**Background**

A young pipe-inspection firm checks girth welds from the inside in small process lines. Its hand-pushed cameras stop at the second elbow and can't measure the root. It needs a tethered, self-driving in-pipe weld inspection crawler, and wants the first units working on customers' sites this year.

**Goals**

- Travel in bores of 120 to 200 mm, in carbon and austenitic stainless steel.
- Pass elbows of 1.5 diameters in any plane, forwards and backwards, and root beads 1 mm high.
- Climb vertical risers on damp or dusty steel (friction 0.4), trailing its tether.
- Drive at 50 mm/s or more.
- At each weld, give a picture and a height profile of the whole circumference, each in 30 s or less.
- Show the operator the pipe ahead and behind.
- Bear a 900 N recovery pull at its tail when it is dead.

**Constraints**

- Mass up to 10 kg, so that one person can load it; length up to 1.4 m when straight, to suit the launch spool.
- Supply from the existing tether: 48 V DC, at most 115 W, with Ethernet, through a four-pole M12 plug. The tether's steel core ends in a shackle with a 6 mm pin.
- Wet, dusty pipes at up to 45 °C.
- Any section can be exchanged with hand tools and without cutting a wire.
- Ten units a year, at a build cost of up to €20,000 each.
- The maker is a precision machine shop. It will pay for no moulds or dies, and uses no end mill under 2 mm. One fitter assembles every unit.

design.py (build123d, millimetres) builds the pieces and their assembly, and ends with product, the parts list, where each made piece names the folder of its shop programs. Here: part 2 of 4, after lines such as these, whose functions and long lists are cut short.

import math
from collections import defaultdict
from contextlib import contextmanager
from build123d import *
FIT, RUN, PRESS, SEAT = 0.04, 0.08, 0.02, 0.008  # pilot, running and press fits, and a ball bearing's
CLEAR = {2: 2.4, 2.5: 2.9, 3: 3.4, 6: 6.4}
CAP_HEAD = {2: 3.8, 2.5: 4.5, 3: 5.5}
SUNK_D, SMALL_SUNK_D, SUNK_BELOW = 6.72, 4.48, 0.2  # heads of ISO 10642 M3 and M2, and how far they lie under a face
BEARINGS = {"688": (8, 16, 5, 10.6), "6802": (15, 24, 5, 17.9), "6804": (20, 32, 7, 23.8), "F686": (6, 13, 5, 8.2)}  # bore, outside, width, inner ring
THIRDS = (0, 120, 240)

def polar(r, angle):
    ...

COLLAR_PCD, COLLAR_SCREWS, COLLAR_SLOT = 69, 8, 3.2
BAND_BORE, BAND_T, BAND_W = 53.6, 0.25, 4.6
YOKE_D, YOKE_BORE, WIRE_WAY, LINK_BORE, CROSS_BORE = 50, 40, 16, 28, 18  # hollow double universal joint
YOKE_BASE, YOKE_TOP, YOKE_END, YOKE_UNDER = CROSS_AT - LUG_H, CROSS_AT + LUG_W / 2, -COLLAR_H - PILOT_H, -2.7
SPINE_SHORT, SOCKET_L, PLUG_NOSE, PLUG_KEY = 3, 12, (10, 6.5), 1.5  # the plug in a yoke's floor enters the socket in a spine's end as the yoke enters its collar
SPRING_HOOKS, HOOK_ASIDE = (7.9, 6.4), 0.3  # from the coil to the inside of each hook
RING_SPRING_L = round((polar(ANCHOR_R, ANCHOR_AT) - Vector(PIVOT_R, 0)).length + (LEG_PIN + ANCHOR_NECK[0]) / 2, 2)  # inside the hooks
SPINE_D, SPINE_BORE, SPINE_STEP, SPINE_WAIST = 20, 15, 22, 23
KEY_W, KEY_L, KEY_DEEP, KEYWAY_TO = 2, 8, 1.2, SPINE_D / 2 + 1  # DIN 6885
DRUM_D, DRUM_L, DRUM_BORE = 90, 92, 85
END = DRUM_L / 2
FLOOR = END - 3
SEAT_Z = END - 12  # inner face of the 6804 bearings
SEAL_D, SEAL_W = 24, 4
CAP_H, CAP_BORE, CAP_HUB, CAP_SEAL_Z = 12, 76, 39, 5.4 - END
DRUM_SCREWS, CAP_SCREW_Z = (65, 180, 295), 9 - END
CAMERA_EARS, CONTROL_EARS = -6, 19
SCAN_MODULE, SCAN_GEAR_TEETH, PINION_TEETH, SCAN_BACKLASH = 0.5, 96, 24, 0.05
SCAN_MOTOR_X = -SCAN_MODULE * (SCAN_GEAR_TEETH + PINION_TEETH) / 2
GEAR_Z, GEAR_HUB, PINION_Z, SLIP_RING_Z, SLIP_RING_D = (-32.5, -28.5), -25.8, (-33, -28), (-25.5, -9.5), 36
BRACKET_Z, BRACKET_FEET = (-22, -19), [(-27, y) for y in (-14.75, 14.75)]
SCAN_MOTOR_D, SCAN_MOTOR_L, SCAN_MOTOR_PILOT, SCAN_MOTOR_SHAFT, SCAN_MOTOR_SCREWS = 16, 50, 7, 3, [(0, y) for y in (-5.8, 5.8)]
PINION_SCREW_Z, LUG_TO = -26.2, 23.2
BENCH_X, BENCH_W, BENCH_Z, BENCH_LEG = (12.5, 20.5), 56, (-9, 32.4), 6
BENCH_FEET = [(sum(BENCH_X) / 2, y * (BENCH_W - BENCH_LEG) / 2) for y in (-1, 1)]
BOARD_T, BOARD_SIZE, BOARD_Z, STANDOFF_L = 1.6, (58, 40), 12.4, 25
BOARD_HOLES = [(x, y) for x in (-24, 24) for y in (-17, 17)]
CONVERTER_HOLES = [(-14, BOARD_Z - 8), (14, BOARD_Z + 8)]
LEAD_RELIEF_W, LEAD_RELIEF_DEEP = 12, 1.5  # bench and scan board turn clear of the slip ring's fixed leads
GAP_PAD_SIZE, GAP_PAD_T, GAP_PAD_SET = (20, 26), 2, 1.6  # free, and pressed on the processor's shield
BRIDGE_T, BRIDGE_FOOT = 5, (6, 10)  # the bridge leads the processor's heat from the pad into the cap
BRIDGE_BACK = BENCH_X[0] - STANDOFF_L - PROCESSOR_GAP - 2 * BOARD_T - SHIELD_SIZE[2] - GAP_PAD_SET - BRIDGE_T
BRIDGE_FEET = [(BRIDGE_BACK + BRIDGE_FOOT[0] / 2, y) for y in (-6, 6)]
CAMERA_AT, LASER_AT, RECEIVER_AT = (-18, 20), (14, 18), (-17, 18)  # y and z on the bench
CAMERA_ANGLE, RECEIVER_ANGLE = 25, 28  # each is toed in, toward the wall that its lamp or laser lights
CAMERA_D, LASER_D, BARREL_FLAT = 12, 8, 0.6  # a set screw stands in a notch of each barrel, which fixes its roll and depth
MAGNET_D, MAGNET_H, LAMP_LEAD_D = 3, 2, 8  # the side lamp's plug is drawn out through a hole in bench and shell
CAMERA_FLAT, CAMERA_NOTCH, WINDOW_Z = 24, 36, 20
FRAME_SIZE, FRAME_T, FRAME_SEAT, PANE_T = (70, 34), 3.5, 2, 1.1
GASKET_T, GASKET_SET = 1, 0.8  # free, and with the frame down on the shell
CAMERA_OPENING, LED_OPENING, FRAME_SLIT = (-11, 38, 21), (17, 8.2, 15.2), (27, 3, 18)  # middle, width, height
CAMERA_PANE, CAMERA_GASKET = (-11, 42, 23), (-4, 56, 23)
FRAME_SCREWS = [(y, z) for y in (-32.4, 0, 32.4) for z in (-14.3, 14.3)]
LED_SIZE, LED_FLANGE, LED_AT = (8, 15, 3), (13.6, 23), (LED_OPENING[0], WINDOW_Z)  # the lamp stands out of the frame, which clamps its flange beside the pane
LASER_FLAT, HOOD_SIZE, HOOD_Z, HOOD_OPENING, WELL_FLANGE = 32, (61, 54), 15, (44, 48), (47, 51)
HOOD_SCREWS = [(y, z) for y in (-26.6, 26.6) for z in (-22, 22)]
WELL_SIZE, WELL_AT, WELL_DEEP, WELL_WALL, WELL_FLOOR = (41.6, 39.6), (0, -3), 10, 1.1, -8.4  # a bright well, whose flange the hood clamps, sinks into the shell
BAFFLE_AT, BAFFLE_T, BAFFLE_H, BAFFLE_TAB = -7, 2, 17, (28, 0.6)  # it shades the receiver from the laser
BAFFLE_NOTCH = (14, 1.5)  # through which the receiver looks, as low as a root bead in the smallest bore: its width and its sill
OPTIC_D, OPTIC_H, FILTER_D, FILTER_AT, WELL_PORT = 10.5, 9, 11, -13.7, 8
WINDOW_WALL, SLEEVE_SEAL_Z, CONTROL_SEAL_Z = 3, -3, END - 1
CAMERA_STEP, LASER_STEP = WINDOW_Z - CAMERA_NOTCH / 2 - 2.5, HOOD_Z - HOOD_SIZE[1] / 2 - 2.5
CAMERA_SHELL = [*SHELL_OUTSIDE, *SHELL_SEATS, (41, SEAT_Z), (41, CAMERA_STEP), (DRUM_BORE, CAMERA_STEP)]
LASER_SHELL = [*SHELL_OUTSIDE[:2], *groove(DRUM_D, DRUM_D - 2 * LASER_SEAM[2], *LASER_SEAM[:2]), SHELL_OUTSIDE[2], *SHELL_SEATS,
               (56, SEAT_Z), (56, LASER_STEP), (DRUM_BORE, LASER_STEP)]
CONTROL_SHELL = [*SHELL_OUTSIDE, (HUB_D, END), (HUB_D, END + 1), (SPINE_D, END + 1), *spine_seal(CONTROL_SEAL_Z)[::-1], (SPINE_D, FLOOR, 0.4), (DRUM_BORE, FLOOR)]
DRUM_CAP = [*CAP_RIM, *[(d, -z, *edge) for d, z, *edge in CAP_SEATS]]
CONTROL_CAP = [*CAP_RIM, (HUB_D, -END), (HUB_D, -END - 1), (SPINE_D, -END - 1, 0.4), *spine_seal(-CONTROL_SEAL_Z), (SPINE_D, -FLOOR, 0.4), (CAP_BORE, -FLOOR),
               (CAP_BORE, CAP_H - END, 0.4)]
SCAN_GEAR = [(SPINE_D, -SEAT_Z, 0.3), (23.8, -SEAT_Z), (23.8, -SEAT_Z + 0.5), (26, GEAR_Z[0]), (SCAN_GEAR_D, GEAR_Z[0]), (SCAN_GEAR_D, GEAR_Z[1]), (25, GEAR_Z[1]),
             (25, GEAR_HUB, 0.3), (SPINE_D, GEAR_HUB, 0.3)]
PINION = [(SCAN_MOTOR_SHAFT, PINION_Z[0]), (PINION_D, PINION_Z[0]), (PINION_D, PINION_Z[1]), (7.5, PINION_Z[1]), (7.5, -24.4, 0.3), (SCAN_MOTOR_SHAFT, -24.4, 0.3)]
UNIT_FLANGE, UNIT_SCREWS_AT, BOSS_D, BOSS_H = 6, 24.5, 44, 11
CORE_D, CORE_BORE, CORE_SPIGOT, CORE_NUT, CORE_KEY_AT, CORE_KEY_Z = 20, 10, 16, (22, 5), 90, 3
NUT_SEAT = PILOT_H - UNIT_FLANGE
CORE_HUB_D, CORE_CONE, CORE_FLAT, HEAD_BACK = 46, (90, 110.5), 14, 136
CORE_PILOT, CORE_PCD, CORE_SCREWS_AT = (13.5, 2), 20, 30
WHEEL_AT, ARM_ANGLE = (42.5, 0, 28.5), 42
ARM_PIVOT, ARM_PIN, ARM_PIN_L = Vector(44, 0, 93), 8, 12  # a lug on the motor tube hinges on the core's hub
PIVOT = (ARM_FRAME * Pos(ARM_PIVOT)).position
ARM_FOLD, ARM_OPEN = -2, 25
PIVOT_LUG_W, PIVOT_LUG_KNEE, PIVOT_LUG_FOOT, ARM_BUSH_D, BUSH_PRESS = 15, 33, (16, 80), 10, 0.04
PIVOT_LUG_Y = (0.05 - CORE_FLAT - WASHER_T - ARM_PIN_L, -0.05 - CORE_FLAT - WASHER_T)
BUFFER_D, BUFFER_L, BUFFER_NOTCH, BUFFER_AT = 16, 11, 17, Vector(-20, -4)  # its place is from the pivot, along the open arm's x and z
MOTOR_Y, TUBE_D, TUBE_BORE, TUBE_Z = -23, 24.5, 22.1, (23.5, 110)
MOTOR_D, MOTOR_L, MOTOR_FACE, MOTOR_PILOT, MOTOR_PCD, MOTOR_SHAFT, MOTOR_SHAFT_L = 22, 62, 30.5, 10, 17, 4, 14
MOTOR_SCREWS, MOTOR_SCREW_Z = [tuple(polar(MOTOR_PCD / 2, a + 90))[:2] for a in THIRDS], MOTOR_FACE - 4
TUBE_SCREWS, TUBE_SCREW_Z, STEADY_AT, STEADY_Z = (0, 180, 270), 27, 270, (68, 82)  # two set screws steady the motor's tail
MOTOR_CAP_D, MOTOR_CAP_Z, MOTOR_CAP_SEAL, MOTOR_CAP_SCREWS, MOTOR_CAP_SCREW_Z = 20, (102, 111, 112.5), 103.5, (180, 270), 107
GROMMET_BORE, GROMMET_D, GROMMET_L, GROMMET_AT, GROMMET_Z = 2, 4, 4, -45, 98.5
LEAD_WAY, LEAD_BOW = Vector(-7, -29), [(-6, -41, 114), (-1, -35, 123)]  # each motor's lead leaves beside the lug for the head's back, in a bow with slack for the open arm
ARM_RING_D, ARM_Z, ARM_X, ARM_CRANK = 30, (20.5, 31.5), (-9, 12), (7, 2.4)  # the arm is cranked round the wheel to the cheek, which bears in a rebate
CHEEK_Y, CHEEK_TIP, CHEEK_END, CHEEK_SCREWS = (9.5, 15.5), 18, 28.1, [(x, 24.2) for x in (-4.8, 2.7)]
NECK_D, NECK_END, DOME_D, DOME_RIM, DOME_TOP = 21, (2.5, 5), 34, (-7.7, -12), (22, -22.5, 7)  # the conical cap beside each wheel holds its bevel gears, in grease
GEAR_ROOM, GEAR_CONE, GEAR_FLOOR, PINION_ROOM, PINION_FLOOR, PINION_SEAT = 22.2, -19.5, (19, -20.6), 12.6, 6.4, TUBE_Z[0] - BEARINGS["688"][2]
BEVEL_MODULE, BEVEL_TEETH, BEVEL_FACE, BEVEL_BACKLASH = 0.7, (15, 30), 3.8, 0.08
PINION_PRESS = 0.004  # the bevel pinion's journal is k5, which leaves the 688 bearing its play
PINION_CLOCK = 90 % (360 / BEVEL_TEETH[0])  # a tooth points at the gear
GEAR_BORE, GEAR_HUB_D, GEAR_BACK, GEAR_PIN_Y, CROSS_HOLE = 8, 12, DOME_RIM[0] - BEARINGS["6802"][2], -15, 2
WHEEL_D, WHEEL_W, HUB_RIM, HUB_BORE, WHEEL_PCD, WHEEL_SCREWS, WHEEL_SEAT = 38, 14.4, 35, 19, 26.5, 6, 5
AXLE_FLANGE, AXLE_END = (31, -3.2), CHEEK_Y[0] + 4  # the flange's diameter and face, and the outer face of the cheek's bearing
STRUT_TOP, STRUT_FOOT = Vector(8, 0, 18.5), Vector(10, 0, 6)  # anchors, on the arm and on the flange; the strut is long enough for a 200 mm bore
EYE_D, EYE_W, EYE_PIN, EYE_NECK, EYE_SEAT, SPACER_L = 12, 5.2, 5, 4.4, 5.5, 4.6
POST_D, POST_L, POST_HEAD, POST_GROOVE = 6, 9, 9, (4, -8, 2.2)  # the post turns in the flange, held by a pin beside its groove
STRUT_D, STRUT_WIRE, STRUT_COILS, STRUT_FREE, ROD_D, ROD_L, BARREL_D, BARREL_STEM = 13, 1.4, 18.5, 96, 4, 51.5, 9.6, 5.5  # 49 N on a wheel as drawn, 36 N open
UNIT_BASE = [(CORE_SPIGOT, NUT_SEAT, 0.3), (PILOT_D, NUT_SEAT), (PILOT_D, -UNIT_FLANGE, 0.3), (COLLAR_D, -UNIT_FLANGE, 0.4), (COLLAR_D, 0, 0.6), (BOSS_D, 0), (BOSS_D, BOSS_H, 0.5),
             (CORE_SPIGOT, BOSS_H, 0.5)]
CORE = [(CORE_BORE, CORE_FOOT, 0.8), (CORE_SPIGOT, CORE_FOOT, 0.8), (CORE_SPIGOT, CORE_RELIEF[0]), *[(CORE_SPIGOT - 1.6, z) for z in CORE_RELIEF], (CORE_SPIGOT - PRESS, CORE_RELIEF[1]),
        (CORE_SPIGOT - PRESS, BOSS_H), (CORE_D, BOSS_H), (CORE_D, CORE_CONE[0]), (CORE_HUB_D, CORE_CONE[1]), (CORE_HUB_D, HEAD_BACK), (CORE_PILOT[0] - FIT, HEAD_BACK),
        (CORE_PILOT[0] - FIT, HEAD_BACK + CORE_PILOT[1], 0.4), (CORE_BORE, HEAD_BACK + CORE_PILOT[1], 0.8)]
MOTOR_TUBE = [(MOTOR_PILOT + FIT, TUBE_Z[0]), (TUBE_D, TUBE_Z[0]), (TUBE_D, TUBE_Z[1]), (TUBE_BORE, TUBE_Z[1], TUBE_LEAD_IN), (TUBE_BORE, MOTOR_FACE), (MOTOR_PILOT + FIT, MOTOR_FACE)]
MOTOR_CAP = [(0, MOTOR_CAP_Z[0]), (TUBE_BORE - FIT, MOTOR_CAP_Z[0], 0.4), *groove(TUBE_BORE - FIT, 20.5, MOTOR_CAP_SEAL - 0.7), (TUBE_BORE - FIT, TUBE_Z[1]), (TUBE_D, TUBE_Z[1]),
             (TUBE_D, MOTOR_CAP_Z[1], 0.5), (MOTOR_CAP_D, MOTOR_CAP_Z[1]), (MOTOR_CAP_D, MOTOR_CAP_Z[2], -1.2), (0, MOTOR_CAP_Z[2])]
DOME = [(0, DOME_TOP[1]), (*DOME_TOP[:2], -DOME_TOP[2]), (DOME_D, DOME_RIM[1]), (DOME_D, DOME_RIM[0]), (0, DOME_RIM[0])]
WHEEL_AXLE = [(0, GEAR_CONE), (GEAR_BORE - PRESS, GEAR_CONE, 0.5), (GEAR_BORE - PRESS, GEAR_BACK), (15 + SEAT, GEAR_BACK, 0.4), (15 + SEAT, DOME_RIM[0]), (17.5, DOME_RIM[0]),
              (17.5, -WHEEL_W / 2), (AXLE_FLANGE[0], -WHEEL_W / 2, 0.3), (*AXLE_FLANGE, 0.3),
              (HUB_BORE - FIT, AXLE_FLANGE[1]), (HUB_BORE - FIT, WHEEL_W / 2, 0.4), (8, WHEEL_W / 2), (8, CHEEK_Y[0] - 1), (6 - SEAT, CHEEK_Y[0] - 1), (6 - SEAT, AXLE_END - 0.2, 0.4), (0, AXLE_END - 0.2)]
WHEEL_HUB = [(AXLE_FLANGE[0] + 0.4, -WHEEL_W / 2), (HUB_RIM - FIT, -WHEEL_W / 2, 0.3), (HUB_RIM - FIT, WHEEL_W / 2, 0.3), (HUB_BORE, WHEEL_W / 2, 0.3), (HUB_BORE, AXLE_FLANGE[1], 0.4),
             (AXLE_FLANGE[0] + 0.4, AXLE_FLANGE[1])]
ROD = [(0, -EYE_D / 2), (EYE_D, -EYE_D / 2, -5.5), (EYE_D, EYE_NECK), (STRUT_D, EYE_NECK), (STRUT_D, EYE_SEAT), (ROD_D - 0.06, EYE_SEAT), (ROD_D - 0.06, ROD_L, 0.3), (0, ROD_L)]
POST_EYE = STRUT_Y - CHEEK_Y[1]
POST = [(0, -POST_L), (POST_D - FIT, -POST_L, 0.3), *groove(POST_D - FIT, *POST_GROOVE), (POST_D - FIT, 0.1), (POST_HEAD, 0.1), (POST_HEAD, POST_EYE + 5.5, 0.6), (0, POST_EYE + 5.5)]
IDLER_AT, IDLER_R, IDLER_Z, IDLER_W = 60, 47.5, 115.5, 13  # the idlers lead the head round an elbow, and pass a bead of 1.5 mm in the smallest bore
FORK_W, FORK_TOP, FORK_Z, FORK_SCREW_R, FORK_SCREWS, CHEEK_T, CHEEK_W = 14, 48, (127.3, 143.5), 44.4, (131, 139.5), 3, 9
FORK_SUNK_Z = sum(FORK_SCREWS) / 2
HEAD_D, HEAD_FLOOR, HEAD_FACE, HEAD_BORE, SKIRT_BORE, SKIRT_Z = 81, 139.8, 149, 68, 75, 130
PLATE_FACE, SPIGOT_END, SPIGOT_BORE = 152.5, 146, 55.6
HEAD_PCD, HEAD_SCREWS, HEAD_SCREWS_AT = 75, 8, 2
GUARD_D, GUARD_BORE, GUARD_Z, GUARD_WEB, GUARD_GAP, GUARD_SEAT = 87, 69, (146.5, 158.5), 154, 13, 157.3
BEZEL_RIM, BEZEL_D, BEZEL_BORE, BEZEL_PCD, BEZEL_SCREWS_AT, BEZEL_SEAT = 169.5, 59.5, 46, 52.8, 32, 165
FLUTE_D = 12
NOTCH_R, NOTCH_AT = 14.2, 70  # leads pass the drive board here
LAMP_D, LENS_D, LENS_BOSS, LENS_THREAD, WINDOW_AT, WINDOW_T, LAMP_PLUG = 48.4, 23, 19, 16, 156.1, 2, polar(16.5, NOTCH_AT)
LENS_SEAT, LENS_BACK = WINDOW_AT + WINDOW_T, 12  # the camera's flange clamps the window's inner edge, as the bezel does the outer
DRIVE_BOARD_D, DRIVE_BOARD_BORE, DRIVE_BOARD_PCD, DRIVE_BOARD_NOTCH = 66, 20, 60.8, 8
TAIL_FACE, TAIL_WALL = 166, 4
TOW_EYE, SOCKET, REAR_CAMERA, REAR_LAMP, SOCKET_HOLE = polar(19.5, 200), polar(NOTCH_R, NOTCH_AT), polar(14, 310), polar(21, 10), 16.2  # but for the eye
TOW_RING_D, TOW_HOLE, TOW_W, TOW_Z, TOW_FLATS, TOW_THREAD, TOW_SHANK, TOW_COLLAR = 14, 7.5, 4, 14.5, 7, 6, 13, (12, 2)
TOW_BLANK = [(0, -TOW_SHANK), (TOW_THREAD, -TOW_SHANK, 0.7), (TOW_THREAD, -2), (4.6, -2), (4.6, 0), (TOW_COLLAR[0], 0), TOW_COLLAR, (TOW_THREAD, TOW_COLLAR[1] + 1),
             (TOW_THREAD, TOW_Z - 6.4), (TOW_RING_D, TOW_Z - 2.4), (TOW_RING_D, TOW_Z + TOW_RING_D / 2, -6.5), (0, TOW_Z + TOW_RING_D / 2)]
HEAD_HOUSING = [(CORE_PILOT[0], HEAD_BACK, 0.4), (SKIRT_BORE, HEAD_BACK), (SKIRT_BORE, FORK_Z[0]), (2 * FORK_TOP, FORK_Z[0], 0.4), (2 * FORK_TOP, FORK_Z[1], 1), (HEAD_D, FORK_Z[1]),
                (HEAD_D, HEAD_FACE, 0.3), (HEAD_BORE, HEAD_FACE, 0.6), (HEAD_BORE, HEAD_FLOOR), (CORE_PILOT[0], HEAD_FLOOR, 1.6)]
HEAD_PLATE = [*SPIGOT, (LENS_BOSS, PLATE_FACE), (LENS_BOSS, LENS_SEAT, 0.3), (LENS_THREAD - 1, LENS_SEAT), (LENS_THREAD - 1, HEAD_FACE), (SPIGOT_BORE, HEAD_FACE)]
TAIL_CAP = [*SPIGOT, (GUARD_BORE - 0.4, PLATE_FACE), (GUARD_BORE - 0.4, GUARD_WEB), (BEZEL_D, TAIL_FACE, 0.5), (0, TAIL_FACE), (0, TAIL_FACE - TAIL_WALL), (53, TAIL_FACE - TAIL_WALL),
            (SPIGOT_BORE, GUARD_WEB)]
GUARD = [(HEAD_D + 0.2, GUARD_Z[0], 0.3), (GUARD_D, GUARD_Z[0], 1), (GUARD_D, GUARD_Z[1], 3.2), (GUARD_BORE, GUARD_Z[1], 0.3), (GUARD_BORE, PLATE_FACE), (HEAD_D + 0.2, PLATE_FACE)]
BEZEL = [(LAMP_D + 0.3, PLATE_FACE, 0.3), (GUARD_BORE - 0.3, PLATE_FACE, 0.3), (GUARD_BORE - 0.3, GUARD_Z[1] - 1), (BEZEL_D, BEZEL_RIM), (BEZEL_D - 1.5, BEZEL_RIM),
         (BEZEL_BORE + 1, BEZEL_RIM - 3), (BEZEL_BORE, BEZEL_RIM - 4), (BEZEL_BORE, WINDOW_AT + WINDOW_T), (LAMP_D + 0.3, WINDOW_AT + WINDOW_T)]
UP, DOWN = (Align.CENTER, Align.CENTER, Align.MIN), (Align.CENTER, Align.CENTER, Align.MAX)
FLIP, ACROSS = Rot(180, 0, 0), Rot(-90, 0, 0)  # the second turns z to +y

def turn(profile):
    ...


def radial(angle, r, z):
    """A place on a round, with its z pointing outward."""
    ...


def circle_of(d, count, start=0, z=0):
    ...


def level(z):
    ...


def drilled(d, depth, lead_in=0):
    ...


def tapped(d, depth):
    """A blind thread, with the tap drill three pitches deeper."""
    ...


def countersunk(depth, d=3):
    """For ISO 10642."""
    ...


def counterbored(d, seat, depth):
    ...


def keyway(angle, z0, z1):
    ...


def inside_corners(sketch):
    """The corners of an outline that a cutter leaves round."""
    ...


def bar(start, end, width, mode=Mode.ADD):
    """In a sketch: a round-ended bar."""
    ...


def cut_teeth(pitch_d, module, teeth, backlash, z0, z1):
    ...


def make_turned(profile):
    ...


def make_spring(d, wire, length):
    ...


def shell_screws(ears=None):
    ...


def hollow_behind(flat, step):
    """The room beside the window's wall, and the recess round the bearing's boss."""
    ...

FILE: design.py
def window_plane(x, z):
    return Plane.YZ.offset(x) * Pos(0, z)


def make_camera_shell():
    floor, (middle, width, height) = Plane(window_plane(CAMERA_FLAT, WINDOW_Z)), CAMERA_OPENING
    with BuildPart() as shell:
        turn(CAMERA_SHELL)
        hollow_behind(CAMERA_FLAT, CAMERA_STEP)
        with BuildSketch(floor):
            Rectangle(DRUM_D, CAMERA_NOTCH)
        extrude(amount=25, mode=Mode.SUBTRACT)
        with BuildSketch(floor):
            with Locations((middle, 0)):
                RectangleRounded(width - 2, height - 2, 3.2)
            with Locations((LED_AT[0], 0)):
                Circle(LAMP_LEAD_D / 2)
        extrude(amount=-WINDOW_WALL - 3, mode=Mode.SUBTRACT)
        with Locations(floor), Locations(*FRAME_SCREWS):
            drilled(2, WINDOW_WALL + 1.5)
        with Locations(*shell_screws(CAMERA_EARS)):
            countersunk(4)
    return shell.part


def make_laser_shell():
    floor = Plane(window_plane(LASER_FLAT, HOOD_Z))
    with BuildPart() as shell:
        turn(LASER_SHELL)
        hollow_behind(LASER_FLAT, LASER_STEP)
        with BuildSketch(floor):
            Rectangle(DRUM_D, HOOD_SIZE[1] + 0.2)
        extrude(amount=25, mode=Mode.SUBTRACT)
        with BuildSketch(floor):
            with Locations(WELL_AT):
                RectangleRounded(WELL_SIZE[0] + 0.4, WELL_SIZE[1] + 0.4, 3.2)
        extrude(amount=-WINDOW_WALL - 3, mode=Mode.SUBTRACT)
        with Locations(floor), Locations(*HOOD_SCREWS):
            tapped(2, 4.4)
        with Locations(*shell_screws()):
            countersunk(4)
    return shell.part


def make_control_shell():
    with BuildPart() as shell:
        turn(CONTROL_SHELL)
        with Locations(*shell_screws(CONTROL_EARS)):
            countersunk(4)
    return shell.part


def make_cap(scanning):
    with BuildPart() as cap:
        turn(DRUM_CAP if scanning else CONTROL_CAP)
        if scanning:
            with BuildSketch(level(-FLOOR)):
                Circle(CAP_BORE / 2)
                Circle(CAP_HUB / 2, mode=Mode.SUBTRACT)
            extrude(amount=12, mode=Mode.SUBTRACT)
        with Locations(*[radial(a, DRUM_BORE / 2, CAP_SCREW_Z) for a in DRUM_SCREWS]):
            drilled(3, 8)
        with Locations(*[Pos(x, y, -END) * FLIP for x, y in BENCH_FEET + (BRACKET_FEET if scanning else BRIDGE_FEET)]):
            countersunk(4)
    return cap.part


def make_scan_gear():
    with BuildPart() as gear:
        turn(SCAN_GEAR)
        cut_teeth(SCAN_MODULE * SCAN_GEAR_TEETH, SCAN_MODULE, SCAN_GEAR_TEETH, SCAN_BACKLASH, *GEAR_Z)
        keyway(0, -SEAT_Z, GEAR_HUB)
    return gear.part


def make_pinion():
    with BuildPart() as pinion:
        turn(PINION)
        cut_teeth(SCAN_MODULE * PINION_TEETH, SCAN_MODULE, PINION_TEETH, SCAN_BACKLASH, *PINION_Z)
        with Locations(radial(0, 3.75, PINION_SCREW_Z)):
            drilled(2, 3.75)
    return pinion.part


def make_motor_bracket():
    with BuildPart() as bracket:
        with BuildSketch(level(BRACKET_Z[0])) as plate:
            with Locations((-28.5, 0)):
                RectangleRounded(19, 36, 4)
            bar((2.5 - LUG_TO, 0), (0, 0), 5.1, Mode.SUBTRACT)  # takes the slip ring's lug
            with Locations((SCAN_MOTOR_X, 0)):
                Circle((SCAN_MOTOR_PILOT + 0.05) / 2, mode=Mode.SUBTRACT)
                with Locations(*SCAN_MOTOR_SCREWS):
                    Circle(CLEAR[2] / 2, mode=Mode.SUBTRACT)
        extrude(amount=BRACKET_Z[1] - BRACKET_Z[0])
        with BuildSketch(level(-FLOOR)):
            with Locations(*BRACKET_FEET):
                RectangleRounded(8, 6.5, 1)
        extrude(amount=FLOOR + BRACKET_Z[0])
        with Locations(*[Pos(x, y, -FLOOR) * FLIP for x, y in BRACKET_FEET]):
            tapped(3, 6)
    return bracket.part


def make_heat_bridge():
    width, height = GAP_PAD_SIZE
    with BuildPart() as bridge:
        with BuildSketch(Plane.XZ):
            with Locations((BRIDGE_BACK, -FLOOR)):
                Rectangle(BRIDGE_T, FLOOR + BOARD_Z + height / 2, align=Align.MIN)
                Rectangle(*BRIDGE_FOOT, align=Align.MIN)
        extrude(amount=width / 2, both=True)
        with Locations(*[Pos(x, y, -FLOOR) * FLIP for x, y in BRIDGE_FEET]):
            tapped(3, 6)
    return bridge.part


def sight(at, angle=0):
    """On the bench: the middle of a bore for a camera or the laser, with z along its line of sight."""
    return Pos(sum(BENCH_X) / 2, *at) * radial(angle, 0, 0)


def bench_features(optics=(), ears=None):
    """The upright plate that stands on the cap and carries optics and boards."""
    half, back = BENCH_W / 2, Plane.YZ.offset(BENCH_X[0])
    with BuildSketch() as outline:
        with Locations((0, (BENCH_Z[1] - FLOOR) / 2)):
            Rectangle(BENCH_W, BENCH_Z[1] + FLOOR)
        if ears is not None:
            with Locations((0, ears)):
                Rectangle(DRUM_BORE, 8)
            fillet(inside_corners(outline.sketch_local), 3.2)
        with Locations((0, BENCH_Z[0] - 30)):
            RectangleRounded(2 * (half - BENCH_LEG), 60, 5, mode=Mode.SUBTRACT)
        with Locations((0, BOARD_Z)):
            RectangleRounded(17, 30, 5, mode=Mode.SUBTRACT)
    extrude(back * outline.sketch, BENCH_X[1] - BENCH_X[0], dir=(1, 0, 0))
    Cylinder(DRUM_BORE / 2 - 0.1, DRUM_L, mode=Mode.INTERSECT)
    with Locations(*[Pos(x, y, -FLOOR) * FLIP for x, y in BENCH_FEET]):
        tapped(3, 6)
    with Locations(*[radial(0, BENCH_X[1], BOARD_Z + z) * Pos(0, y) for y, z in BOARD_HOLES]):
        drilled(2.5, 8)
    if ears is not None:
        with Locations(*[radial(a, DRUM_BORE / 2, ears) for a in DRUM_SCREWS[::2]]):
            tapped(3, 6.4)
    if optics:
        with Locations((BENCH_X[0], 0, BENCH_Z[0])):
            Box(2 * LEAD_RELIEF_DEEP, LEAD_RELIEF_W, BOARD_Z - BENCH_Z[0], align=UP, mode=Mode.SUBTRACT)
    for at, angle, d in optics:
        with Locations(sight(at, angle) * Pos(0, 0, 12)):
            drilled(d + 0.05, 24)
        with Locations((sum(BENCH_X) / 2, at[0], BENCH_Z[1])):
            drilled(3, BENCH_Z[1] - at[1])


def make_camera_bench():
    with BuildPart() as bench:
        bench_features([(CAMERA_AT, CAMERA_ANGLE, CAMERA_D)], CAMERA_EARS)
        with Locations(sight(LED_AT) * Pos(0, 0, 6)):
            drilled(LAMP_LEAD_D, 12)
    return bench.part


def make_laser_bench():
    with BuildPart() as bench:
        bench_features([(LASER_AT, 0, LASER_D), (RECEIVER_AT, RECEIVER_ANGLE, CAMERA_D)])
    return bench.part


def make_control_bench():
    with BuildPart() as bench:
        bench_features(ears=CONTROL_EARS)
        with Locations(*[radial(0, BENCH_X[1], z) * Pos(0, y) for y, z in CONVERTER_HOLES]):
            drilled(CLEAR[2.5], 8)
    return bench.part


def make_window_frame():
    with BuildPart() as frame:
        with BuildSketch():
            RectangleRounded(*FRAME_SIZE, 1.5)
            for middle, width, height in (CAMERA_OPENING, LED_OPENING, FRAME_SLIT):
                with Locations((middle, 0)):
                    RectangleRounded(width, height, 1.3, mode=Mode.SUBTRACT)
        extrude(amount=FRAME_T)
        with BuildSketch():
            with Locations((CAMERA_GASKET[0], 0)):
                RectangleRounded(CAMERA_GASKET[1] + 0.4, CAMERA_GASKET[2] + 0.4, 1.6)
        extrude(amount=GASKET_SET + PANE_T, mode=Mode.SUBTRACT)
        with Locations(level(FRAME_T)), Locations(*FRAME_SCREWS):
            counterbored(2, FRAME_T - FRAME_SEAT, FRAME_T)
    return frame.part


def make_laser_hood():
    with BuildPart() as hood:
        with BuildSketch(Plane.XZ):
            with Locations((0, -LASER_FLAT)):
                Circle(DRUM_D / 2)
            Rectangle(HOOD_SIZE[0], 20, align=(Align.CENTER, Align.MIN), mode=Mode.INTERSECT)
        extrude(amount=HOOD_SIZE[1] / 2, both=True)
        with BuildSketch():
            RectangleRounded(*HOOD_OPENING, 3.2)
        extrude(amount=20, mode=Mode.SUBTRACT)
        with BuildSketch():
            RectangleRounded(WELL_FLANGE[0] + 0.4, WELL_FLANGE[1] + 0.4, 3.2)
        extrude(amount=GASKET_SET + PANE_T, mode=Mode.SUBTRACT)
        with Locations(level(10)), Locations(*HOOD_SCREWS):
            counterbored(2, 10 - FRAME_SEAT, 10)
    return hood.part


WELL_PORTS = [(LASER_AT[0], LASER_AT[1] - HOOD_Z), (FILTER_AT, RECEIVER_AT[1] - HOOD_Z)]


def make_laser_well():
    with BuildPart() as well:
        with BuildSketch(level(GASKET_SET)):
            RectangleRounded(*WELL_FLANGE, 3.2)
        extrude(amount=PANE_T)
        with BuildSketch(level(-WELL_DEEP)):
            with Locations(WELL_AT):
                RectangleRounded(*WELL_SIZE, 3.2 + WELL_WALL)
        extrude(amount=WELL_DEEP + GASKET_SET)
        with BuildSketch(level(WELL_FLOOR)):
            with Locations(WELL_AT):
                RectangleRounded(*[side - 2 * WELL_WALL for side in WELL_SIZE], 3.2)
        extrude(amount=2 * WELL_DEEP, mode=Mode.SUBTRACT)
        with BuildSketch(level(WELL_FLOOR)):
            with Locations((BAFFLE_AT, WELL_AT[1])):
                SlotCenterToCenter(BAFFLE_TAB[0], BAFFLE_T + 0.1, rotation=90)
        extrude(amount=-BAFFLE_TAB[1] - 0.1, mode=Mode.SUBTRACT)
        with Locations(level(WELL_FLOOR)), Locations(*WELL_PORTS):
            drilled(WELL_PORT, WELL_DEEP)
    return well.part


def make_baffle():
    with BuildPart() as baffle:
        with BuildSketch():
            Rectangle(WELL_SIZE[1] - 2 * WELL_WALL - 0.4, BAFFLE_H, align=(Align.CENTER, Align.MIN))
            Rectangle(*BAFFLE_TAB, align=(Align.CENTER, Align.MAX))
            with Locations((WELL_PORTS[1][1] - WELL_AT[1], BAFFLE_NOTCH[1])):
                RectangleRounded(BAFFLE_NOTCH[0], BAFFLE_H, 2, align=(Align.CENTER, Align.MIN), mode=Mode.SUBTRACT)
        extrude(amount=BAFFLE_T)
    return baffle.part


def make_gasket(pane, corner, openings):
    with BuildPart() as gasket:
        with BuildSketch():
            with Locations((pane[0], 0)):
                RectangleRounded(*pane[1:], corner)
            for middle, width, height in openings:
                with Locations((middle, 0)):
                    RectangleRounded(width - 1, height - 1, 2, mode=Mode.SUBTRACT)
        extrude(amount=GASKET_T)
    return gasket.part


def make_camera_gasket():
    return make_gasket(CAMERA_GASKET, 1.6, (CAMERA_OPENING, (LED_AT[0], LAMP_LEAD_D + 1, LAMP_LEAD_D + 1)))


def make_laser_gasket():
    return make_gasket((0, *WELL_FLANGE), 3.2, [(0, *HOOD_OPENING)])


def make_drum_board(tab=None, relieved=False):
    with BuildPart() as board:
        with BuildSketch():
            RectangleRounded(*BOARD_SIZE, 2)
            if tab:
                with Locations((0, 2 - BOARD_SIZE[1] / 2)):
                    RectangleRounded(tab[0], tab[1] + 2, 1, align=(Align.CENTER, Align.MAX))
            if relieved:
                with Locations((0, -BOARD_SIZE[1] / 2)):
                    RectangleRounded(LEAD_RELIEF_W, 2 * LEAD_RELIEF_DEEP, 1, mode=Mode.SUBTRACT)
            with Locations(*BOARD_HOLES):
                Circle(1.35, mode=Mode.SUBTRACT)
        extrude(amount=BOARD_T)
    return board.part


# ---------------------------------------------------------------- traction units

MOTOR_AXIS = Pos(0, MOTOR_Y)
POST_SEAT = Pos(STRUT_FOOT) * Pos(0, CHEEK_Y[1]) * ACROSS
POST_PIN = Vector(STRUT_FOOT.X + (POST_GROOVE[0] + CROSS_HOLE) / 2 + 0.1, CHEEK_Y[1] + POST_GROOVE[1] + POST_GROOVE[2] / 2, BOSS_H)
PIVOT_SEAT = Pos(PIVOT) * Pos(0, -CORE_FLAT) * ACROSS * FLIP
BUFFER_SEAT = Pos(Vector(BUFFER_AT.X, 0, BUFFER_AT.Y).rotate(Axis.Y, -ARM_ANGLE - ARM_OPEN)) * PIVOT_SEAT


def across(y, x=0, z=0):
    """A place on an arm, with its z along the axle."""
    return Pos(x, y, z) * ACROSS


def thirds(place):
    return [Rot(0, 0, a) * place for a in THIRDS]


def make_unit_flange():
    with BuildPart() as flange:
        turn(UNIT_BASE)
        with Locations(*thirds(Pos(0, CHEEK_Y[1] + 5))):
            Box(BOSS_D, 10, BOSS_H, align=UP, mode=Mode.SUBTRACT)
        with Locations(*thirds(POST_SEAT)):
            drilled(POST_D, POST_L + 0.5, 0.3)
        with Locations(*thirds(Pos(POST_PIN))):
            drilled(CROSS_HOLE, BOSS_H + 1.5)
        with Locations(*circle_of(COLLAR_PCD, COLLAR_SCREWS, UNIT_SCREWS_AT)):
            drilled(2.5, UNIT_FLANGE)
        with Locations(Rot(0, 0, CORE_KEY_AT) * Pos(CORE_SPIGOT / 2, 0, NUT_SEAT)):
            Box(2, KEY_W, BOSS_H - NUT_SEAT, align=UP, mode=Mode.SUBTRACT)
    return flange.part


def make_core():
    with BuildPart() as core:
        turn(CORE)
        with Locations(*thirds(PIVOT_SEAT)):
            Box(2 * CORE_HUB_D, 2 * CORE_HUB_D, 10, align=UP, mode=Mode.SUBTRACT)
        with Locations(*thirds(PIVOT_SEAT), *thirds(BUFFER_SEAT)):
            tapped(6, ARM_PIN + 1)
        with Locations(*circle_of(CORE_PCD, 3, CORE_SCREWS_AT, HEAD_BACK)):
            tapped(3, 7)
        with BuildSketch(Plane(radial(CORE_KEY_AT, CORE_SPIGOT / 2 - KEY_DEEP, CORE_KEY_Z))):
            SlotOverall(KEY_L, KEY_W)
        extrude(amount=2, mode=Mode.SUBTRACT)
    return core.part

def make_motor_tube():
    pivot, (outer, inner) = Vector(ARM_PIVOT.X, ARM_PIVOT.Z), PIVOT_LUG_Y
    foot, knee, notch = Vector(PIVOT_LUG_FOOT), Vector(PIVOT_LUG_KNEE, TUBE_Z[1]), pivot + BUFFER_AT
    tangents = [pivot + polar(PIVOT_LUG_W / 2, math.degrees(math.atan2(c.Y, c.X) + side * math.acos(PIVOT_LUG_W / 2 / c.length))) for c, side in ((BUFFER_AT, 1), (knee - pivot, -1))]
    lands = math.degrees(math.atan2(BUFFER_AT.Y, BUFFER_AT.X) + (BUFFER_NOTCH - BUFFER_D) / 2 / BUFFER_AT.length)
    with BuildPart() as lug:
        with BuildSketch(Plane.XZ) as side:
            with BuildLine():
                Polyline(tangents[1], knee, (0, knee.Y), (0, foot.Y), foot, notch, tangents[0])
                ThreePointArc(tangents[0], pivot + (PIVOT_LUG_W / 2, 0), tangents[1])
            make_face()
            fillet(side.vertices().sort_by_distance(knee)[0], PIVOT_LUG_W)
            with Locations(pivot):
                SlotArc(Edge.make_circle(BUFFER_AT.length, start_angle=lands, end_angle=lands + ARM_OPEN - ARM_FOLD), BUFFER_NOTCH, mode=Mode.SUBTRACT)
        extrude(amount=-2 * MOTOR_Y)
        with BuildSketch() as plan:
            with Locations(MOTOR_AXIS):
                Circle(TUBE_D / 2)
            with Locations((0, outer)):
                Rectangle(2 * ARM_PIVOT.X, inner - outer, align=Align.MIN)
            fillet(inside_corners(plan.sketch_local), 4.2)
            with Locations(MOTOR_AXIS):
                Circle(TUBE_BORE / 2, mode=Mode.SUBTRACT)
        extrude(amount=TUBE_Z[1], mode=Mode.INTERSECT)
    with BuildPart() as tube:
        add(MOTOR_AXIS * make_turned(MOTOR_TUBE))
        add(lug.part)
        with Locations(across(inner, pivot.X, pivot.Y)):
            drilled(ARM_BUSH_D, ARM_PIN_L, 0.3)
        with Locations(MOTOR_AXIS * Pos(0, 0, TUBE_Z[0]) * FLIP):
            drilled(BEARINGS["688"][3] + 1, 0.5)  # clear of the inner ring
        with Locations(*[MOTOR_AXIS * Pos(x, y, TUBE_Z[0]) * FLIP for x, y in MOTOR_SCREWS]):
            counterbored(2, MOTOR_SCREW_Z - TUBE_Z[0], MOTOR_FACE - TUBE_Z[0])
        with Locations(*[MOTOR_AXIS * radial(a, TUBE_D / 2, TUBE_SCREW_Z) for a in TUBE_SCREWS]):
            drilled(3, 8)
        with Locations(*[MOTOR_AXIS * radial(a, TUBE_D / 2, MOTOR_CAP_SCREW_Z) for a in MOTOR_CAP_SCREWS]):
            drilled(CLEAR[2.5], 2)
        with Locations(MOTOR_AXIS * radial(GROMMET_AT, TUBE_D / 2, GROMMET_Z)):
            drilled(GROMMET_D, 2)
        with Locations(*[MOTOR_AXIS * radial(STEADY_AT, TUBE_D / 2, z) for z in STEADY_Z]):
            drilled(2, 2)
    return tube.part


def make_motor_cap():
    with BuildPart() as cap:
        turn(MOTOR_CAP)
        with Locations(*[radial(a, TUBE_BORE / 2, MOTOR_CAP_SCREW_Z) for a in MOTOR_CAP_SCREWS]):
            tapped(2.5, 5.5)
    return cap.part


def make_traction_arm():
    (low, high), (back, front), (run, fall) = ARM_X, ARM_Z, ARM_CRANK
    corners = [Vector(x, CHEEK_Y[0] - MOTOR_Y) for x in (high, low)]
    tangents = [polar(ARM_RING_D / 2, math.degrees(math.atan2(c.Y, c.X) + side * math.acos(ARM_RING_D / 2 / c.length))) for c, side in zip(corners, (-1, 1))]
    ends = [Vector(x, CHEEK_Y[1] - MOTOR_Y) for x in (high, low)]
    with BuildPart() as neck:
        with BuildSketch(level(NECK_END[0])):
            bar((0, MOTOR_Y), (0, 0), NECK_D)
        extrude(amount=back - NECK_END[0])
        fillet(neck.edges().group_by()[0], NECK_END[1])
        split(bisect_by=Plane.XZ.offset(-DOME_RIM[0]))
    with BuildPart() as arm:
        with BuildSketch(Plane(MOTOR_AXIS * Pos(0, 0, back))):
            with BuildLine():
                Polyline(tangents[0], corners[0], *ends, corners[1], tangents[1])
                ThreePointArc(tangents[1], (0, -ARM_RING_D / 2), tangents[0])
            make_face()
        extrude(amount=front - back)
        with BuildSketch(Plane.YZ):
            with Locations((CHEEK_Y[0], CHEEK_END)):
                Rectangle(10, 10, align=(Align.MIN, Align.MAX))
            Polygon((CHEEK_Y[1] - run, front), (CHEEK_Y[1], front - fall), (CHEEK_Y[1], front), align=None)
        extrude(amount=ARM_RING_D, both=True, mode=Mode.SUBTRACT)
        add(neck.part)
        add(ACROSS * make_turned(DOME))
        with Locations(across(DOME_RIM[0])):
            drilled(BEARINGS["6802"][1], BEARINGS["6802"][2] + 0.05, 0.4)
            drilled(GEAR_ROOM, DOME_RIM[0] - GEAR_CONE)
            drilled(GEAR_FLOOR[0], DOME_RIM[0] - GEAR_FLOOR[1])
        with Locations(MOTOR_AXIS * Pos(0, 0, front)):
            drilled(TUBE_D + FIT, front - TUBE_Z[0], 0.4)
            drilled(BEARINGS["688"][1], front - PINION_SEAT)
            drilled(PINION_ROOM, front - PINION_FLOOR)
        with Locations(*[MOTOR_AXIS * radial(a, ARM_RING_D / 2, TUBE_SCREW_Z) for a in TUBE_SCREWS]):
            countersunk(4)
        with Locations(*[across(CHEEK_Y[0], x, z) for x, z in CHEEK_SCREWS]):
            tapped(3, 7.8)
    return arm.part


def make_arm_cheek():
    low, high = ARM_X
    with BuildPart() as cheek:
        with BuildSketch(Plane.XZ.offset(-CHEEK_Y[1])):
            Polygon((-CHEEK_TIP / 2, 0), polar(CHEEK_TIP / 2, -10), (high, STRUT_TOP.Z - 3), (high, CHEEK_END), (low, CHEEK_END), align=None)
            Circle(CHEEK_TIP / 2 + 0.02)
        extrude(amount=CHEEK_Y[1] - CHEEK_Y[0])
        with Locations(across(CHEEK_Y[1])):
            drilled(BEARINGS["F686"][1] - SEAT, 8)
        with Locations(across(CHEEK_Y[1], STRUT_TOP.X, STRUT_TOP.Z)):
            drilled(EYE_PIN - 1, 8)
        with Locations(*[across(CHEEK_Y[1], x, z) for x, z in CHEEK_SCREWS]):
            counterbored(3, 3, 8)
    return cheek.part


def make_wheel_axle():
    with BuildPart() as axle:
        turn(WHEEL_AXLE)
        with Locations(*circle_of(WHEEL_PCD, WHEEL_SCREWS, z=AXLE_FLANGE[1])):
            drilled(2, AXLE_FLANGE[1] + WHEEL_W / 2)
        with Locations(radial(0, GEAR_BORE / 2, GEAR_PIN_Y)):
            drilled(CROSS_HOLE, GEAR_BORE)
        with Locations((0, 0, AXLE_END - 0.2)):
            tapped(3, 6.5)
    return axle.part


def make_wheel_hub():
    with BuildPart() as hub:
        turn(WHEEL_HUB)
        with Locations(*circle_of(WHEEL_PCD, WHEEL_SCREWS, z=WHEEL_W / 2)):
            counterbored(2, WHEEL_W / 2 - WHEEL_SEAT, WHEEL_W)
    return hub.part


def make_strut_post():
    with BuildPart() as post:
        turn(POST)
        with Locations(radial(0, POST_HEAD / 2, POST_EYE)):
            drilled(BARREL_STEM, POST_HEAD)
    return post.part


def make_strut_rod():
    with BuildPart() as rod:
        turn(ROD)
        with Locations(*[(0, side * (EYE_W / 2 + 5), EYE_NECK) for side in (-1, 1)]):
            Box(20, 10, 12, align=DOWN, mode=Mode.SUBTRACT)
        with Locations(radial(90, 5, 0)):
            drilled(EYE_PIN + 0.05, 10)
    return rod.part


# ---------------------------------------------------------------- heads

def make_head_housing():
    with BuildPart() as housing:
        turn(HEAD_HOUSING)
        with BuildSketch(level(FORK_Z[0])) as outline:
            Circle(HEAD_D / 2)
            with PolarLocations(FORK_TOP, 3, IDLER_AT):
                Rectangle(20, FORK_W)
            fillet(inside_corners(outline.sketch_local), 2.1)
        extrude(amount=HEAD_FACE - FORK_Z[0], mode=Mode.INTERSECT)
        with BuildSketch(level(FORK_Z[0])):
            Circle(FORK_TOP)
            with PolarLocations(FORK_TOP, 3, IDLER_AT):
                Rectangle(30, FORK_W, mode=Mode.SUBTRACT)
        extrude(amount=SKIRT_Z - FORK_Z[0], mode=Mode.SUBTRACT)
        with Locations(*[place for z in FORK_SCREWS for place in thirds(Rot(0, 0, IDLER_AT) * across(FORK_W / 2, FORK_SCREW_R, z))]):
            drilled(2.5, FORK_W)
        with Locations(*thirds(radial(IDLER_AT, FORK_TOP, FORK_SUNK_Z))):
            countersunk(1.5, 2)
            tapped(2, 6.8)
        with Locations(*thirds(Pos(LEAD_WAY) * Pos(0, 0, HEAD_FLOOR))):
            drilled(GROMMET_D, HEAD_FLOOR - HEAD_BACK)
        with Locations(*circle_of(CORE_PCD, 3, CORE_SCREWS_AT, HEAD_FLOOR)):
            drilled(CLEAR[3], HEAD_FLOOR - HEAD_BACK)
        with Locations(*circle_of(HEAD_PCD, HEAD_SCREWS, HEAD_SCREWS_AT, HEAD_FACE)):
            tapped(3, 5.8)
    return housing.part


def plate_holes():
    """What head plate and tail cap share: holes for the housing, the guard ring and the drive board."""
    with Locations(*circle_of(HEAD_PCD, HEAD_SCREWS, HEAD_SCREWS_AT, PLATE_FACE)):
        drilled(CLEAR[3], PLATE_FACE - HEAD_FACE)
    with Locations(*circle_of(HEAD_PCD, HEAD_SCREWS, HEAD_SCREWS_AT + 180 / HEAD_SCREWS, PLATE_FACE)):
        drilled(2, PLATE_FACE - HEAD_FACE)
    with Locations(*[place * FLIP for place in circle_of(DRIVE_BOARD_PCD, 3, 0, SPIGOT_END)]):
        tapped(2, 4)


def make_head_plate():
    with BuildPart() as plate:
        turn(HEAD_PLATE)
        plate_holes()
        with Locations((0, 0, LENS_SEAT)):
            drilled(LENS_THREAD, LENS_SEAT - HEAD_FACE)
        with Locations((0, 0, PLATE_FACE)):
            with Locations(LAMP_PLUG):
                drilled(11, 5)
            with Locations(*circle_of(BEZEL_PCD, 6, BEZEL_SCREWS_AT)):
                drilled(2, 5)
    return plate.part


def make_tail_cap():
    with BuildPart() as cap:
        turn(TAIL_CAP)
        plate_holes()
        for at, d in ((TOW_EYE, CLEAR[TOW_THREAD]), (SOCKET, SOCKET_HOLE), (REAR_CAMERA, LENS_THREAD), (REAR_LAMP, 8)):
            with Locations(at + Vector(0, 0, TAIL_FACE)):
                drilled(d, TAIL_WALL + 1)
    return cap.part


def make_guard_ring():
    with BuildPart() as guard:
        turn(GUARD)
        with BuildSketch(level(GUARD_WEB)):
            with PolarLocations(HEAD_PCD / 2, HEAD_SCREWS, HEAD_SCREWS_AT):
                Rectangle(20, GUARD_GAP)
        extrude(amount=10, mode=Mode.SUBTRACT)
        with BuildSketch(level(GUARD_Z[0])):
            with PolarLocations(HEAD_D / 2 + 4.6, HEAD_SCREWS, HEAD_SCREWS_AT):
                RectangleRounded(10, GUARD_GAP, 2.2)
        extrude(amount=12, mode=Mode.SUBTRACT)
        with Locations(*circle_of(HEAD_PCD, HEAD_SCREWS, HEAD_SCREWS_AT, GUARD_WEB)):
            drilled(CLEAR[3], 3)
        with Locations(*circle_of(HEAD_PCD, HEAD_SCREWS, HEAD_SCREWS_AT + 180 / HEAD_SCREWS, GUARD_Z[1])):
            counterbored(2, GUARD_Z[1] - GUARD_SEAT, 7)
    return guard.part


def make_bezel():
    with BuildPart() as bezel:
        turn(BEZEL)
        with Locations(*circle_of(BEZEL_PCD, 6, BEZEL_SCREWS_AT, BEZEL_RIM)):
            counterbored(2, BEZEL_RIM - BEZEL_SEAT, 20)
        with Locations(*circle_of(HEAD_PCD, HEAD_SCREWS, HEAD_SCREWS_AT, BEZEL_RIM)):
            drilled(FLUTE_D, BEZEL_RIM - GUARD_SEAT)  # room for the key of each head screw
    return bezel.part


def make_tow_eye():
    with BuildPart() as eye:
        turn(TOW_BLANK)
        with Locations(*[(0, side * (TOW_W / 2 + 5), TOW_FLATS) for side in (-1, 1)]):
            Box(20, 10, 20, align=UP, mode=Mode.SUBTRACT)
        with Locations(radial(90, 5, TOW_Z)):
            drilled(TOW_HOLE, 10)
    return eye.part


def make_drive_board():
    with BuildPart() as board:
        with BuildSketch():
            Circle(DRIVE_BOARD_D / 2)
            Circle(DRIVE_BOARD_BORE / 2, mode=Mode.SUBTRACT)
            bar((0, 0), polar(NOTCH_R + 1, -NOTCH_AT), DRIVE_BOARD_NOTCH, Mode.SUBTRACT)
            with PolarLocations(DRIVE_BOARD_PCD / 2, 3):
                Circle(1.1, mode=Mode.SUBTRACT)
        extrude(amount=BOARD_T)
    return board.part


def make_lamp_board():
    return make_turned([(LENS_BOSS + 0.4, 0), (LAMP_D, 0), (LAMP_D, BOARD_T), (LENS_BOSS + 0.4, BOARD_T)])


# ---------------------------------------------------------------- bought parts

def hex_socket(z, across, depth):
    with BuildSketch() as socket:
        RegularPolygon(across / 2, 6, major_radius=False)
    extrude(Pos(0, 0, z) * socket.sketch, depth, dir=(0, 0, -1), mode=Mode.SUBTRACT)


def make_cap_screw(d, length):
    with BuildPart() as screw:
        turn([(0, -length), (d, -length, 0.12 * d), (d, 0), (CAP_HEAD[d], 0), (CAP_HEAD[d], d, 0.1 * d), (0, d)])
        hex_socket(d, d - 0.5, 0.55 * d)
    return screw.part


def make_sunk_screw(length):
    with BuildPart() as screw:
        turn([(0, -length), (3, -length, 0.3), (3, (3 - SUNK_D) / 2), (SUNK_D, 0), (0, 0)])
        hex_socket(0, 2, 1.3)
    return screw.part


def make_small_sunk_screw(length):
    with BuildPart() as screw:
        turn([(0, -length), (2, -length, 0.2), (2, (2 - SMALL_SUNK_D) / 2), (SMALL_SUNK_D, 0), (0, 0)])
        hex_socket(0, 1.3, 0.88)
    return screw.part


def make_button_screw(length):
    with BuildPart() as screw:
        turn([(0, -length), (2.5, -length, 0.3), (2.5, 0), (4.7, 0), (4.7, 1.4, -1.15), (0, 1.4)])
        hex_socket(1.4, 1.5, 0.9)
    return screw.part


def make_set_screw(d, length):
    with BuildPart() as screw:
        turn([(0, -length), (d, -length, 0.12 * d), (d, 0), (0, 0)])
        hex_socket(0, d / 2, 0.4 * length)
    return screw.part


def make_shoulder_screw(d, length, head, thread=None):
    """z = 0 is the shoulder's end; the thread, one size smaller, is d long."""
    top, thread = length + d / 2 + 1, thread or d - 1
    with BuildPart() as screw:
        turn([(0, -d), (thread, -d, 0.3), (thread, 0), (d - 0.02, 0), (d - 0.02, length), (head, length), (head, top, 0.4), (0, top)])
        hex_socket(top, d / 2, 2)
    return screw.part


def bevel_features(teeth, mate, bore, hub):
    """Straight teeth that run toward the origin, the first on +x; the hub's corners follow on +z."""
    cone, r, pitch_z = math.atan2(teeth, mate), BEVEL_MODULE * teeth / 2, BEVEL_MODULE * mate / 2
    back, toe = r / math.cos(cone), 1 - BEVEL_FACE / math.hypot(r, pitch_z)
    heel = lambda h: (r + h * BEVEL_MODULE * math.cos(cone), pitch_z - h * BEVEL_MODULE * math.sin(cone))  # h modules above the pitch cone
    involute = lambda h: math.tan(a := math.acos(min(back * math.cos(math.radians(20)) / (back + h * BEVEL_MODULE), 1))) - a
    half = lambda h: 90 / teeth + math.degrees((involute(0) - involute(h)) / math.cos(cone) - BEVEL_BACKLASH / 4 / r)
    flank = [(heel(h)[0] / heel(h)[1], half(h)) for h in (-1.25, -0.2, 0.45, 1.05)]
    rays = [polar(slope, 360 / teeth * k + side * angle) + Vector(0, 0, 1) for k in range(teeth) for side in (-1, 1) for slope, angle in flank[::-side]]
    (tip_r, tip_z), (root_r, root_z) = heel(1), heel(-1.6)
    turn([(bore, toe * root_z), (2 * toe * root_r, toe * root_z), (2 * toe * tip_r, toe * tip_z), (2 * tip_r, tip_z), (2 * root_r, root_z), (hub[0][0], root_z), *hub, (bore, hub[-1][1])])
    loft([Face(Wire.make_polygon([ray * z for ray in rays])) for z in (1, hub[-1][1] + 1)], ruled=True, mode=Mode.INTERSECT)


def make_bevel_pinion():
    bore, _, _, shoulder = BEARINGS["688"]
    with BuildPart() as pinion:
        bevel_features(*BEVEL_TEETH, 0, [(bore, PINION_SEAT - 1.5), (shoulder - 0.6, PINION_SEAT - 1.5), (shoulder - 0.6, PINION_SEAT), (bore + PINION_PRESS, PINION_SEAT),
                                         (bore + PINION_PRESS, TUBE_Z[0], 0.3)])
        with BuildSketch(level(TUBE_Z[0])):
            Circle(MOTOR_SHAFT / 2 + 0.03)
            Rectangle(MOTOR_SHAFT - 0.94, 2 * MOTOR_SHAFT, -PINION_CLOCK, mode=Mode.INTERSECT)
        extrude(amount=-8, mode=Mode.SUBTRACT)
    return pinion.part


def make_bevel_gear():
    with BuildPart() as gear:
        bevel_features(*BEVEL_TEETH[::-1], GEAR_BORE, [(GEAR_HUB_D, GEAR_BACK - MOTOR_Y, 0.3)])
        with Locations(radial(0, GEAR_HUB_D / 2, GEAR_PIN_Y - MOTOR_Y)):
            drilled(CROSS_HOLE, GEAR_HUB_D)
    return gear.part


def make_nut(d, across, height, insert=0):
    with BuildPart() as nut:
        with BuildSketch():
            RegularPolygon(across / 2, 6, major_radius=False)
            Circle(d / 2, mode=Mode.SUBTRACT)
        extrude(amount=height)
        if insert:
            turn([(d, height), (0.94 * across, height), (0.94 * across, height + insert, 0.07 * across), (d, height + insert)])
    return nut.part


def make_locknut():
    with BuildPart() as nut:
        turn([(SPINE_D, 0), (26, 0), (32, 1.5), (32, 6, 0.4), (SPINE_D, 6)])
        with PolarLocations(16, 4):
            Box(4, 4, 6, align=UP, mode=Mode.SUBTRACT)
    return nut.part


def make_pin(d, length):
    return make_turned([(0, 0), (d, 0, 0.1 * d), (d, length, 0.1 * d), (0, length)])


def make_sleeve(bore, d, length):
    return make_turned([(bore, 0), (d, 0, 0.15), (d, length, 0.15), (bore, length)])


def make_washer(bore, d, thick):
    return make_turned([(bore, 0), (d, 0), (d, thick), (bore, thick)])


def make_key():
    with BuildPart() as key:
        with BuildSketch():
            SlotOverall(KEY_L, KEY_W)
        extrude(amount=KEY_W)
    return key.part


def make_tension_spring(d, wire):
    r, (first, last) = (d - wire) / 2, SPRING_HOOKS
    with BuildPart() as spring:
        add(Pos(0, 0, first) * make_spring(d, wire, RING_SPRING_L - first - last))
        for end, reach in ((Pos(0, HOOK_ASIDE), first), (Pos(0, HOOK_ASIDE, RING_SPRING_L) * Rot(0, 180, 0), last)):
            middle, leg = Vector(0, 0, r - wire / 2), Vector(r, 0, reach + wire)
            arc = Edge.make_three_point_arc(middle + Vector(r, 0), middle - Vector(0, 0, r), middle + Vector(-r, 0).rotate(Axis.Y, 30))
            wire_end = Face(Wire.make_circle(wire / 2 - 0.05, Plane(leg)))
            add(end * Solid.sweep(wire_end, Wire([Edge.make_line(leg, middle + Vector(r, 0)), arc])))
    return spring.part


def make_wave_washer(bore, outside, thick, height):
    rise = (height - thick) / 2
    edges = [Edge.make_spline([polar(d / 2, a) + Vector(0, 0, rise + polar(rise, 3 * a).X) for a in range(0, 360, 10)], periodic=True) for d in (bore, outside)]
    with BuildPart() as washer:
        extrude(Face.make_surface_from_curves(*edges), thick, dir=(0, 0, 1))
    return washer.part


def make_cuff_band():
    with BuildPart() as band:
        turn([(BAND_BORE, 0), (BAND_BORE + 2 * BAND_T, 0), (BAND_BORE + 2 * BAND_T, BAND_W), (BAND_BORE, BAND_W)])
        with Locations((BAND_BORE / 2 + BAND_T / 2, 0, 0)):
            Box(2.2, 5, BAND_W, align=(Align.MIN, Align.CENTER, Align.MIN))
    return band.part


def make_harness_plug():
    """In a yoke's frame."""
    d, length = PLUG_NOSE
    with BuildPart() as plug:
        turn([(0, -SPINE_SHORT - length), (d, -SPINE_SHORT - length, 0.6), (d, YOKE_UNDER), (WIRE_WAY - FIT, YOKE_UNDER), (WIRE_WAY - FIT, -0.2, 0.3), (0, -0.2)])
        with Locations((d / 2, 0, YOKE_UNDER)):
            Box(PLUG_KEY, PLUG_KEY, length - 1, align=DOWN)
    return plug.part


def make_harness_socket():
    """In a yoke's frame."""
    (d, length), mouth = PLUG_NOSE, -SPINE_SHORT
    with BuildPart() as socket:
        turn([(0, mouth - SOCKET_L), (SPINE_BORE - FIT, mouth - SOCKET_L, 0.5), (SPINE_BORE - FIT, mouth), (d + 0.3, mouth, 0.6), (d + 0.3, mouth - length - 0.3), (0, mouth - length - 0.3)])
        with Locations((d / 2, 0, mouth)):
            Box(PLUG_KEY + 0.4, PLUG_KEY + 0.3, length, align=DOWN, mode=Mode.SUBTRACT)
    return socket.part


def make_o_ring(bore, cord):
    with BuildPart() as ring:
        Torus((bore + cord) / 2, cord / 2)
    return ring.part


def make_inner_ring(size):
    bore, _, width, shoulder = BEARINGS[size]
    return make_turned([(bore, 0), (shoulder, 0), (shoulder, width), (bore, width)])


def make_outer_ring(size):
    _, outside, width, shoulder = BEARINGS[size]
    seal = (outside + shoulder) / 2
    rim = [(outside, width - 1), (outside + 2, width - 1), (outside + 2, width)] if size[0] == "F" else [(outside, width, 0.3)]
    return make_turned([(shoulder + 0.2, 0.3), (seal, 0.3), (seal, 0), (outside, 0, 0.3), *rim, (seal, width), (seal, width - 0.3), (shoulder + 0.2, width - 0.3)])


def make_lip_seal():
    return make_turned([(SEAL_D + 1.5, SEAL_W), (SEAL_D - 0.1, 1.2), (SEAL_D + 1, 0.6), (SEAL_D + 3, SEAL_W - 1), (30, SEAL_W - 1), (30, 0), (32, 0, 0.3), (32, SEAL_W)])


def make_gearmotor(d, length, pilot, shaft, screws):
    """Gearhead, motor and encoder; the mounting face is z = 0."""
    with BuildPart() as motor:
        turn([(0, -length), (d - 1, -length, 0.5), (d - 1, 8 - length), (d, 8 - length), (d, 0, 0.3), (pilot, 0), (pilot, 1.5, 0.2), (shaft + 0.1, 1.5), (shaft + 0.1, -4), (0, -4)])
        with Locations(*screws):
            drilled(2, 5)
    return motor.part


def make_motor_shaft(d, length, flats):
    with BuildPart() as shaft:
        turn([(0, -3.9), (d - 0.01, -3.9), (d - 0.01, length, 0.3), (0, length)])
        with Locations(*[(side * d / 2, 0, length) for side in flats]):
            Box(1, d, length - 3, align=DOWN, mode=Mode.SUBTRACT)
    return shaft.part


def make_slip_ring_sleeve():
    low, high = SLIP_RING_Z
    return make_turned([(SPINE_STEP, low), (26, low), (26, low + 1.4), (24, low + 1.4), (24, high - 1.4), (26, high - 1.4), (26, high), (SPINE_STEP, high)])


def make_slip_ring_housing():
    low, high = SLIP_RING_Z
    with BuildPart() as housing:
        turn([(24.1, low + 1.5), (SLIP_RING_D, low + 1.5, 0.5), (SLIP_RING_D, high - 1.5, 0.5), (24.1, high - 1.5)])
        with BuildSketch(level(BRACKET_Z[0])):
            bar((2.55 - LUG_TO, 0), (-16, 0), 5)
        extrude(amount=BRACKET_Z[1] - BRACKET_Z[0])
    return housing.part


def make_bullet(d, back, front):
    """A camera or laser in a barrel, looking along +z; its notch faces the top of the bench."""
    with BuildPart() as bullet:
        turn([(0, -back), (d, -back, 0.5), (d, front, 0.5), (d * 0.6, front), (d * 0.5, front - 0.8), (0, front - 0.5)])
        with Locations((-d / 2, 0, 0)):
            Box(2 * BARREL_FLAT, d, 3.1, mode=Mode.SUBTRACT)
    return bullet.part


def make_head_camera():
    with BuildPart() as camera:
        turn([(0, -LENS_BACK), (LENS_THREAD, -LENS_BACK, 0.6), (LENS_THREAD, 0), (LENS_D, 0), (LENS_D, 1.8, 0.6), (14, 1.8), (14, 4.5), (17, 4.5, 0.4), (17, 10, 0.6), (10, 10), (9, 9), (0, 9)])
        with Locations(*circle_of(19.2, 4, 20, 1.8)):
            Cylinder(1, 0.7, align=UP)  # heads of the screws in its flange
    return camera.part


def make_lens():
    return make_turned([(0, 9), (8.6, 9), (8.6, 9.5), (4, 10), (0, 10.1)])


def make_line_optic():
    return make_turned([(0, -1.4), (WELL_PORT - 0.1, -1.4, 0.3), (WELL_PORT - 0.1, 0), (OPTIC_D, 0), (OPTIC_D, OPTIC_H, 0.6), (6, OPTIC_H), (5, OPTIC_H - 1), (0, OPTIC_H - 0.6)])


def make_pane():
    return make_turned([(0, 0), (FILTER_D, 0), (FILTER_D, PANE_T), (0, PANE_T)])


def make_rear_lamp():
    return make_turned([(0, -9), (8, -9, 0.5), (8, 0), (10, 0), (10, 3, 1), (0, 3)])


def make_plate(width, height, thick, corner):
    with BuildPart() as plate:
        with BuildSketch():
            RectangleRounded(width, height, corner)
        extrude(amount=thick)
    return plate.part


def make_side_lamp():
    """Potted in its flange, with a plug at its back."""
    with BuildPart() as lamp:
        add(make_plate(*LED_FLANGE, PANE_T, 1.6))
        add(Pos(0, 0, PANE_T) * make_plate(*LED_SIZE, 1.3))
        Box(4, 5, 3, align=DOWN)
    return lamp.part


def make_standoff(length):
    with BuildPart() as standoff:
        with BuildSketch():
            RegularPolygon(2.5, 6, major_radius=False)
        extrude(amount=length)
        Cylinder(1.25, 6, align=DOWN)
        with Locations((0, 0, length)):
            drilled(2.5, 6)
    return standoff.part


def make_converter():
    with BuildPart() as converter:
        Box(37, 26, 12.5, align=UP)
        with Locations(*[Pos(y, z - BOARD_Z) * FLIP for y, z in CONVERTER_HOLES]):
            drilled(2.5, 5)
    return converter.part
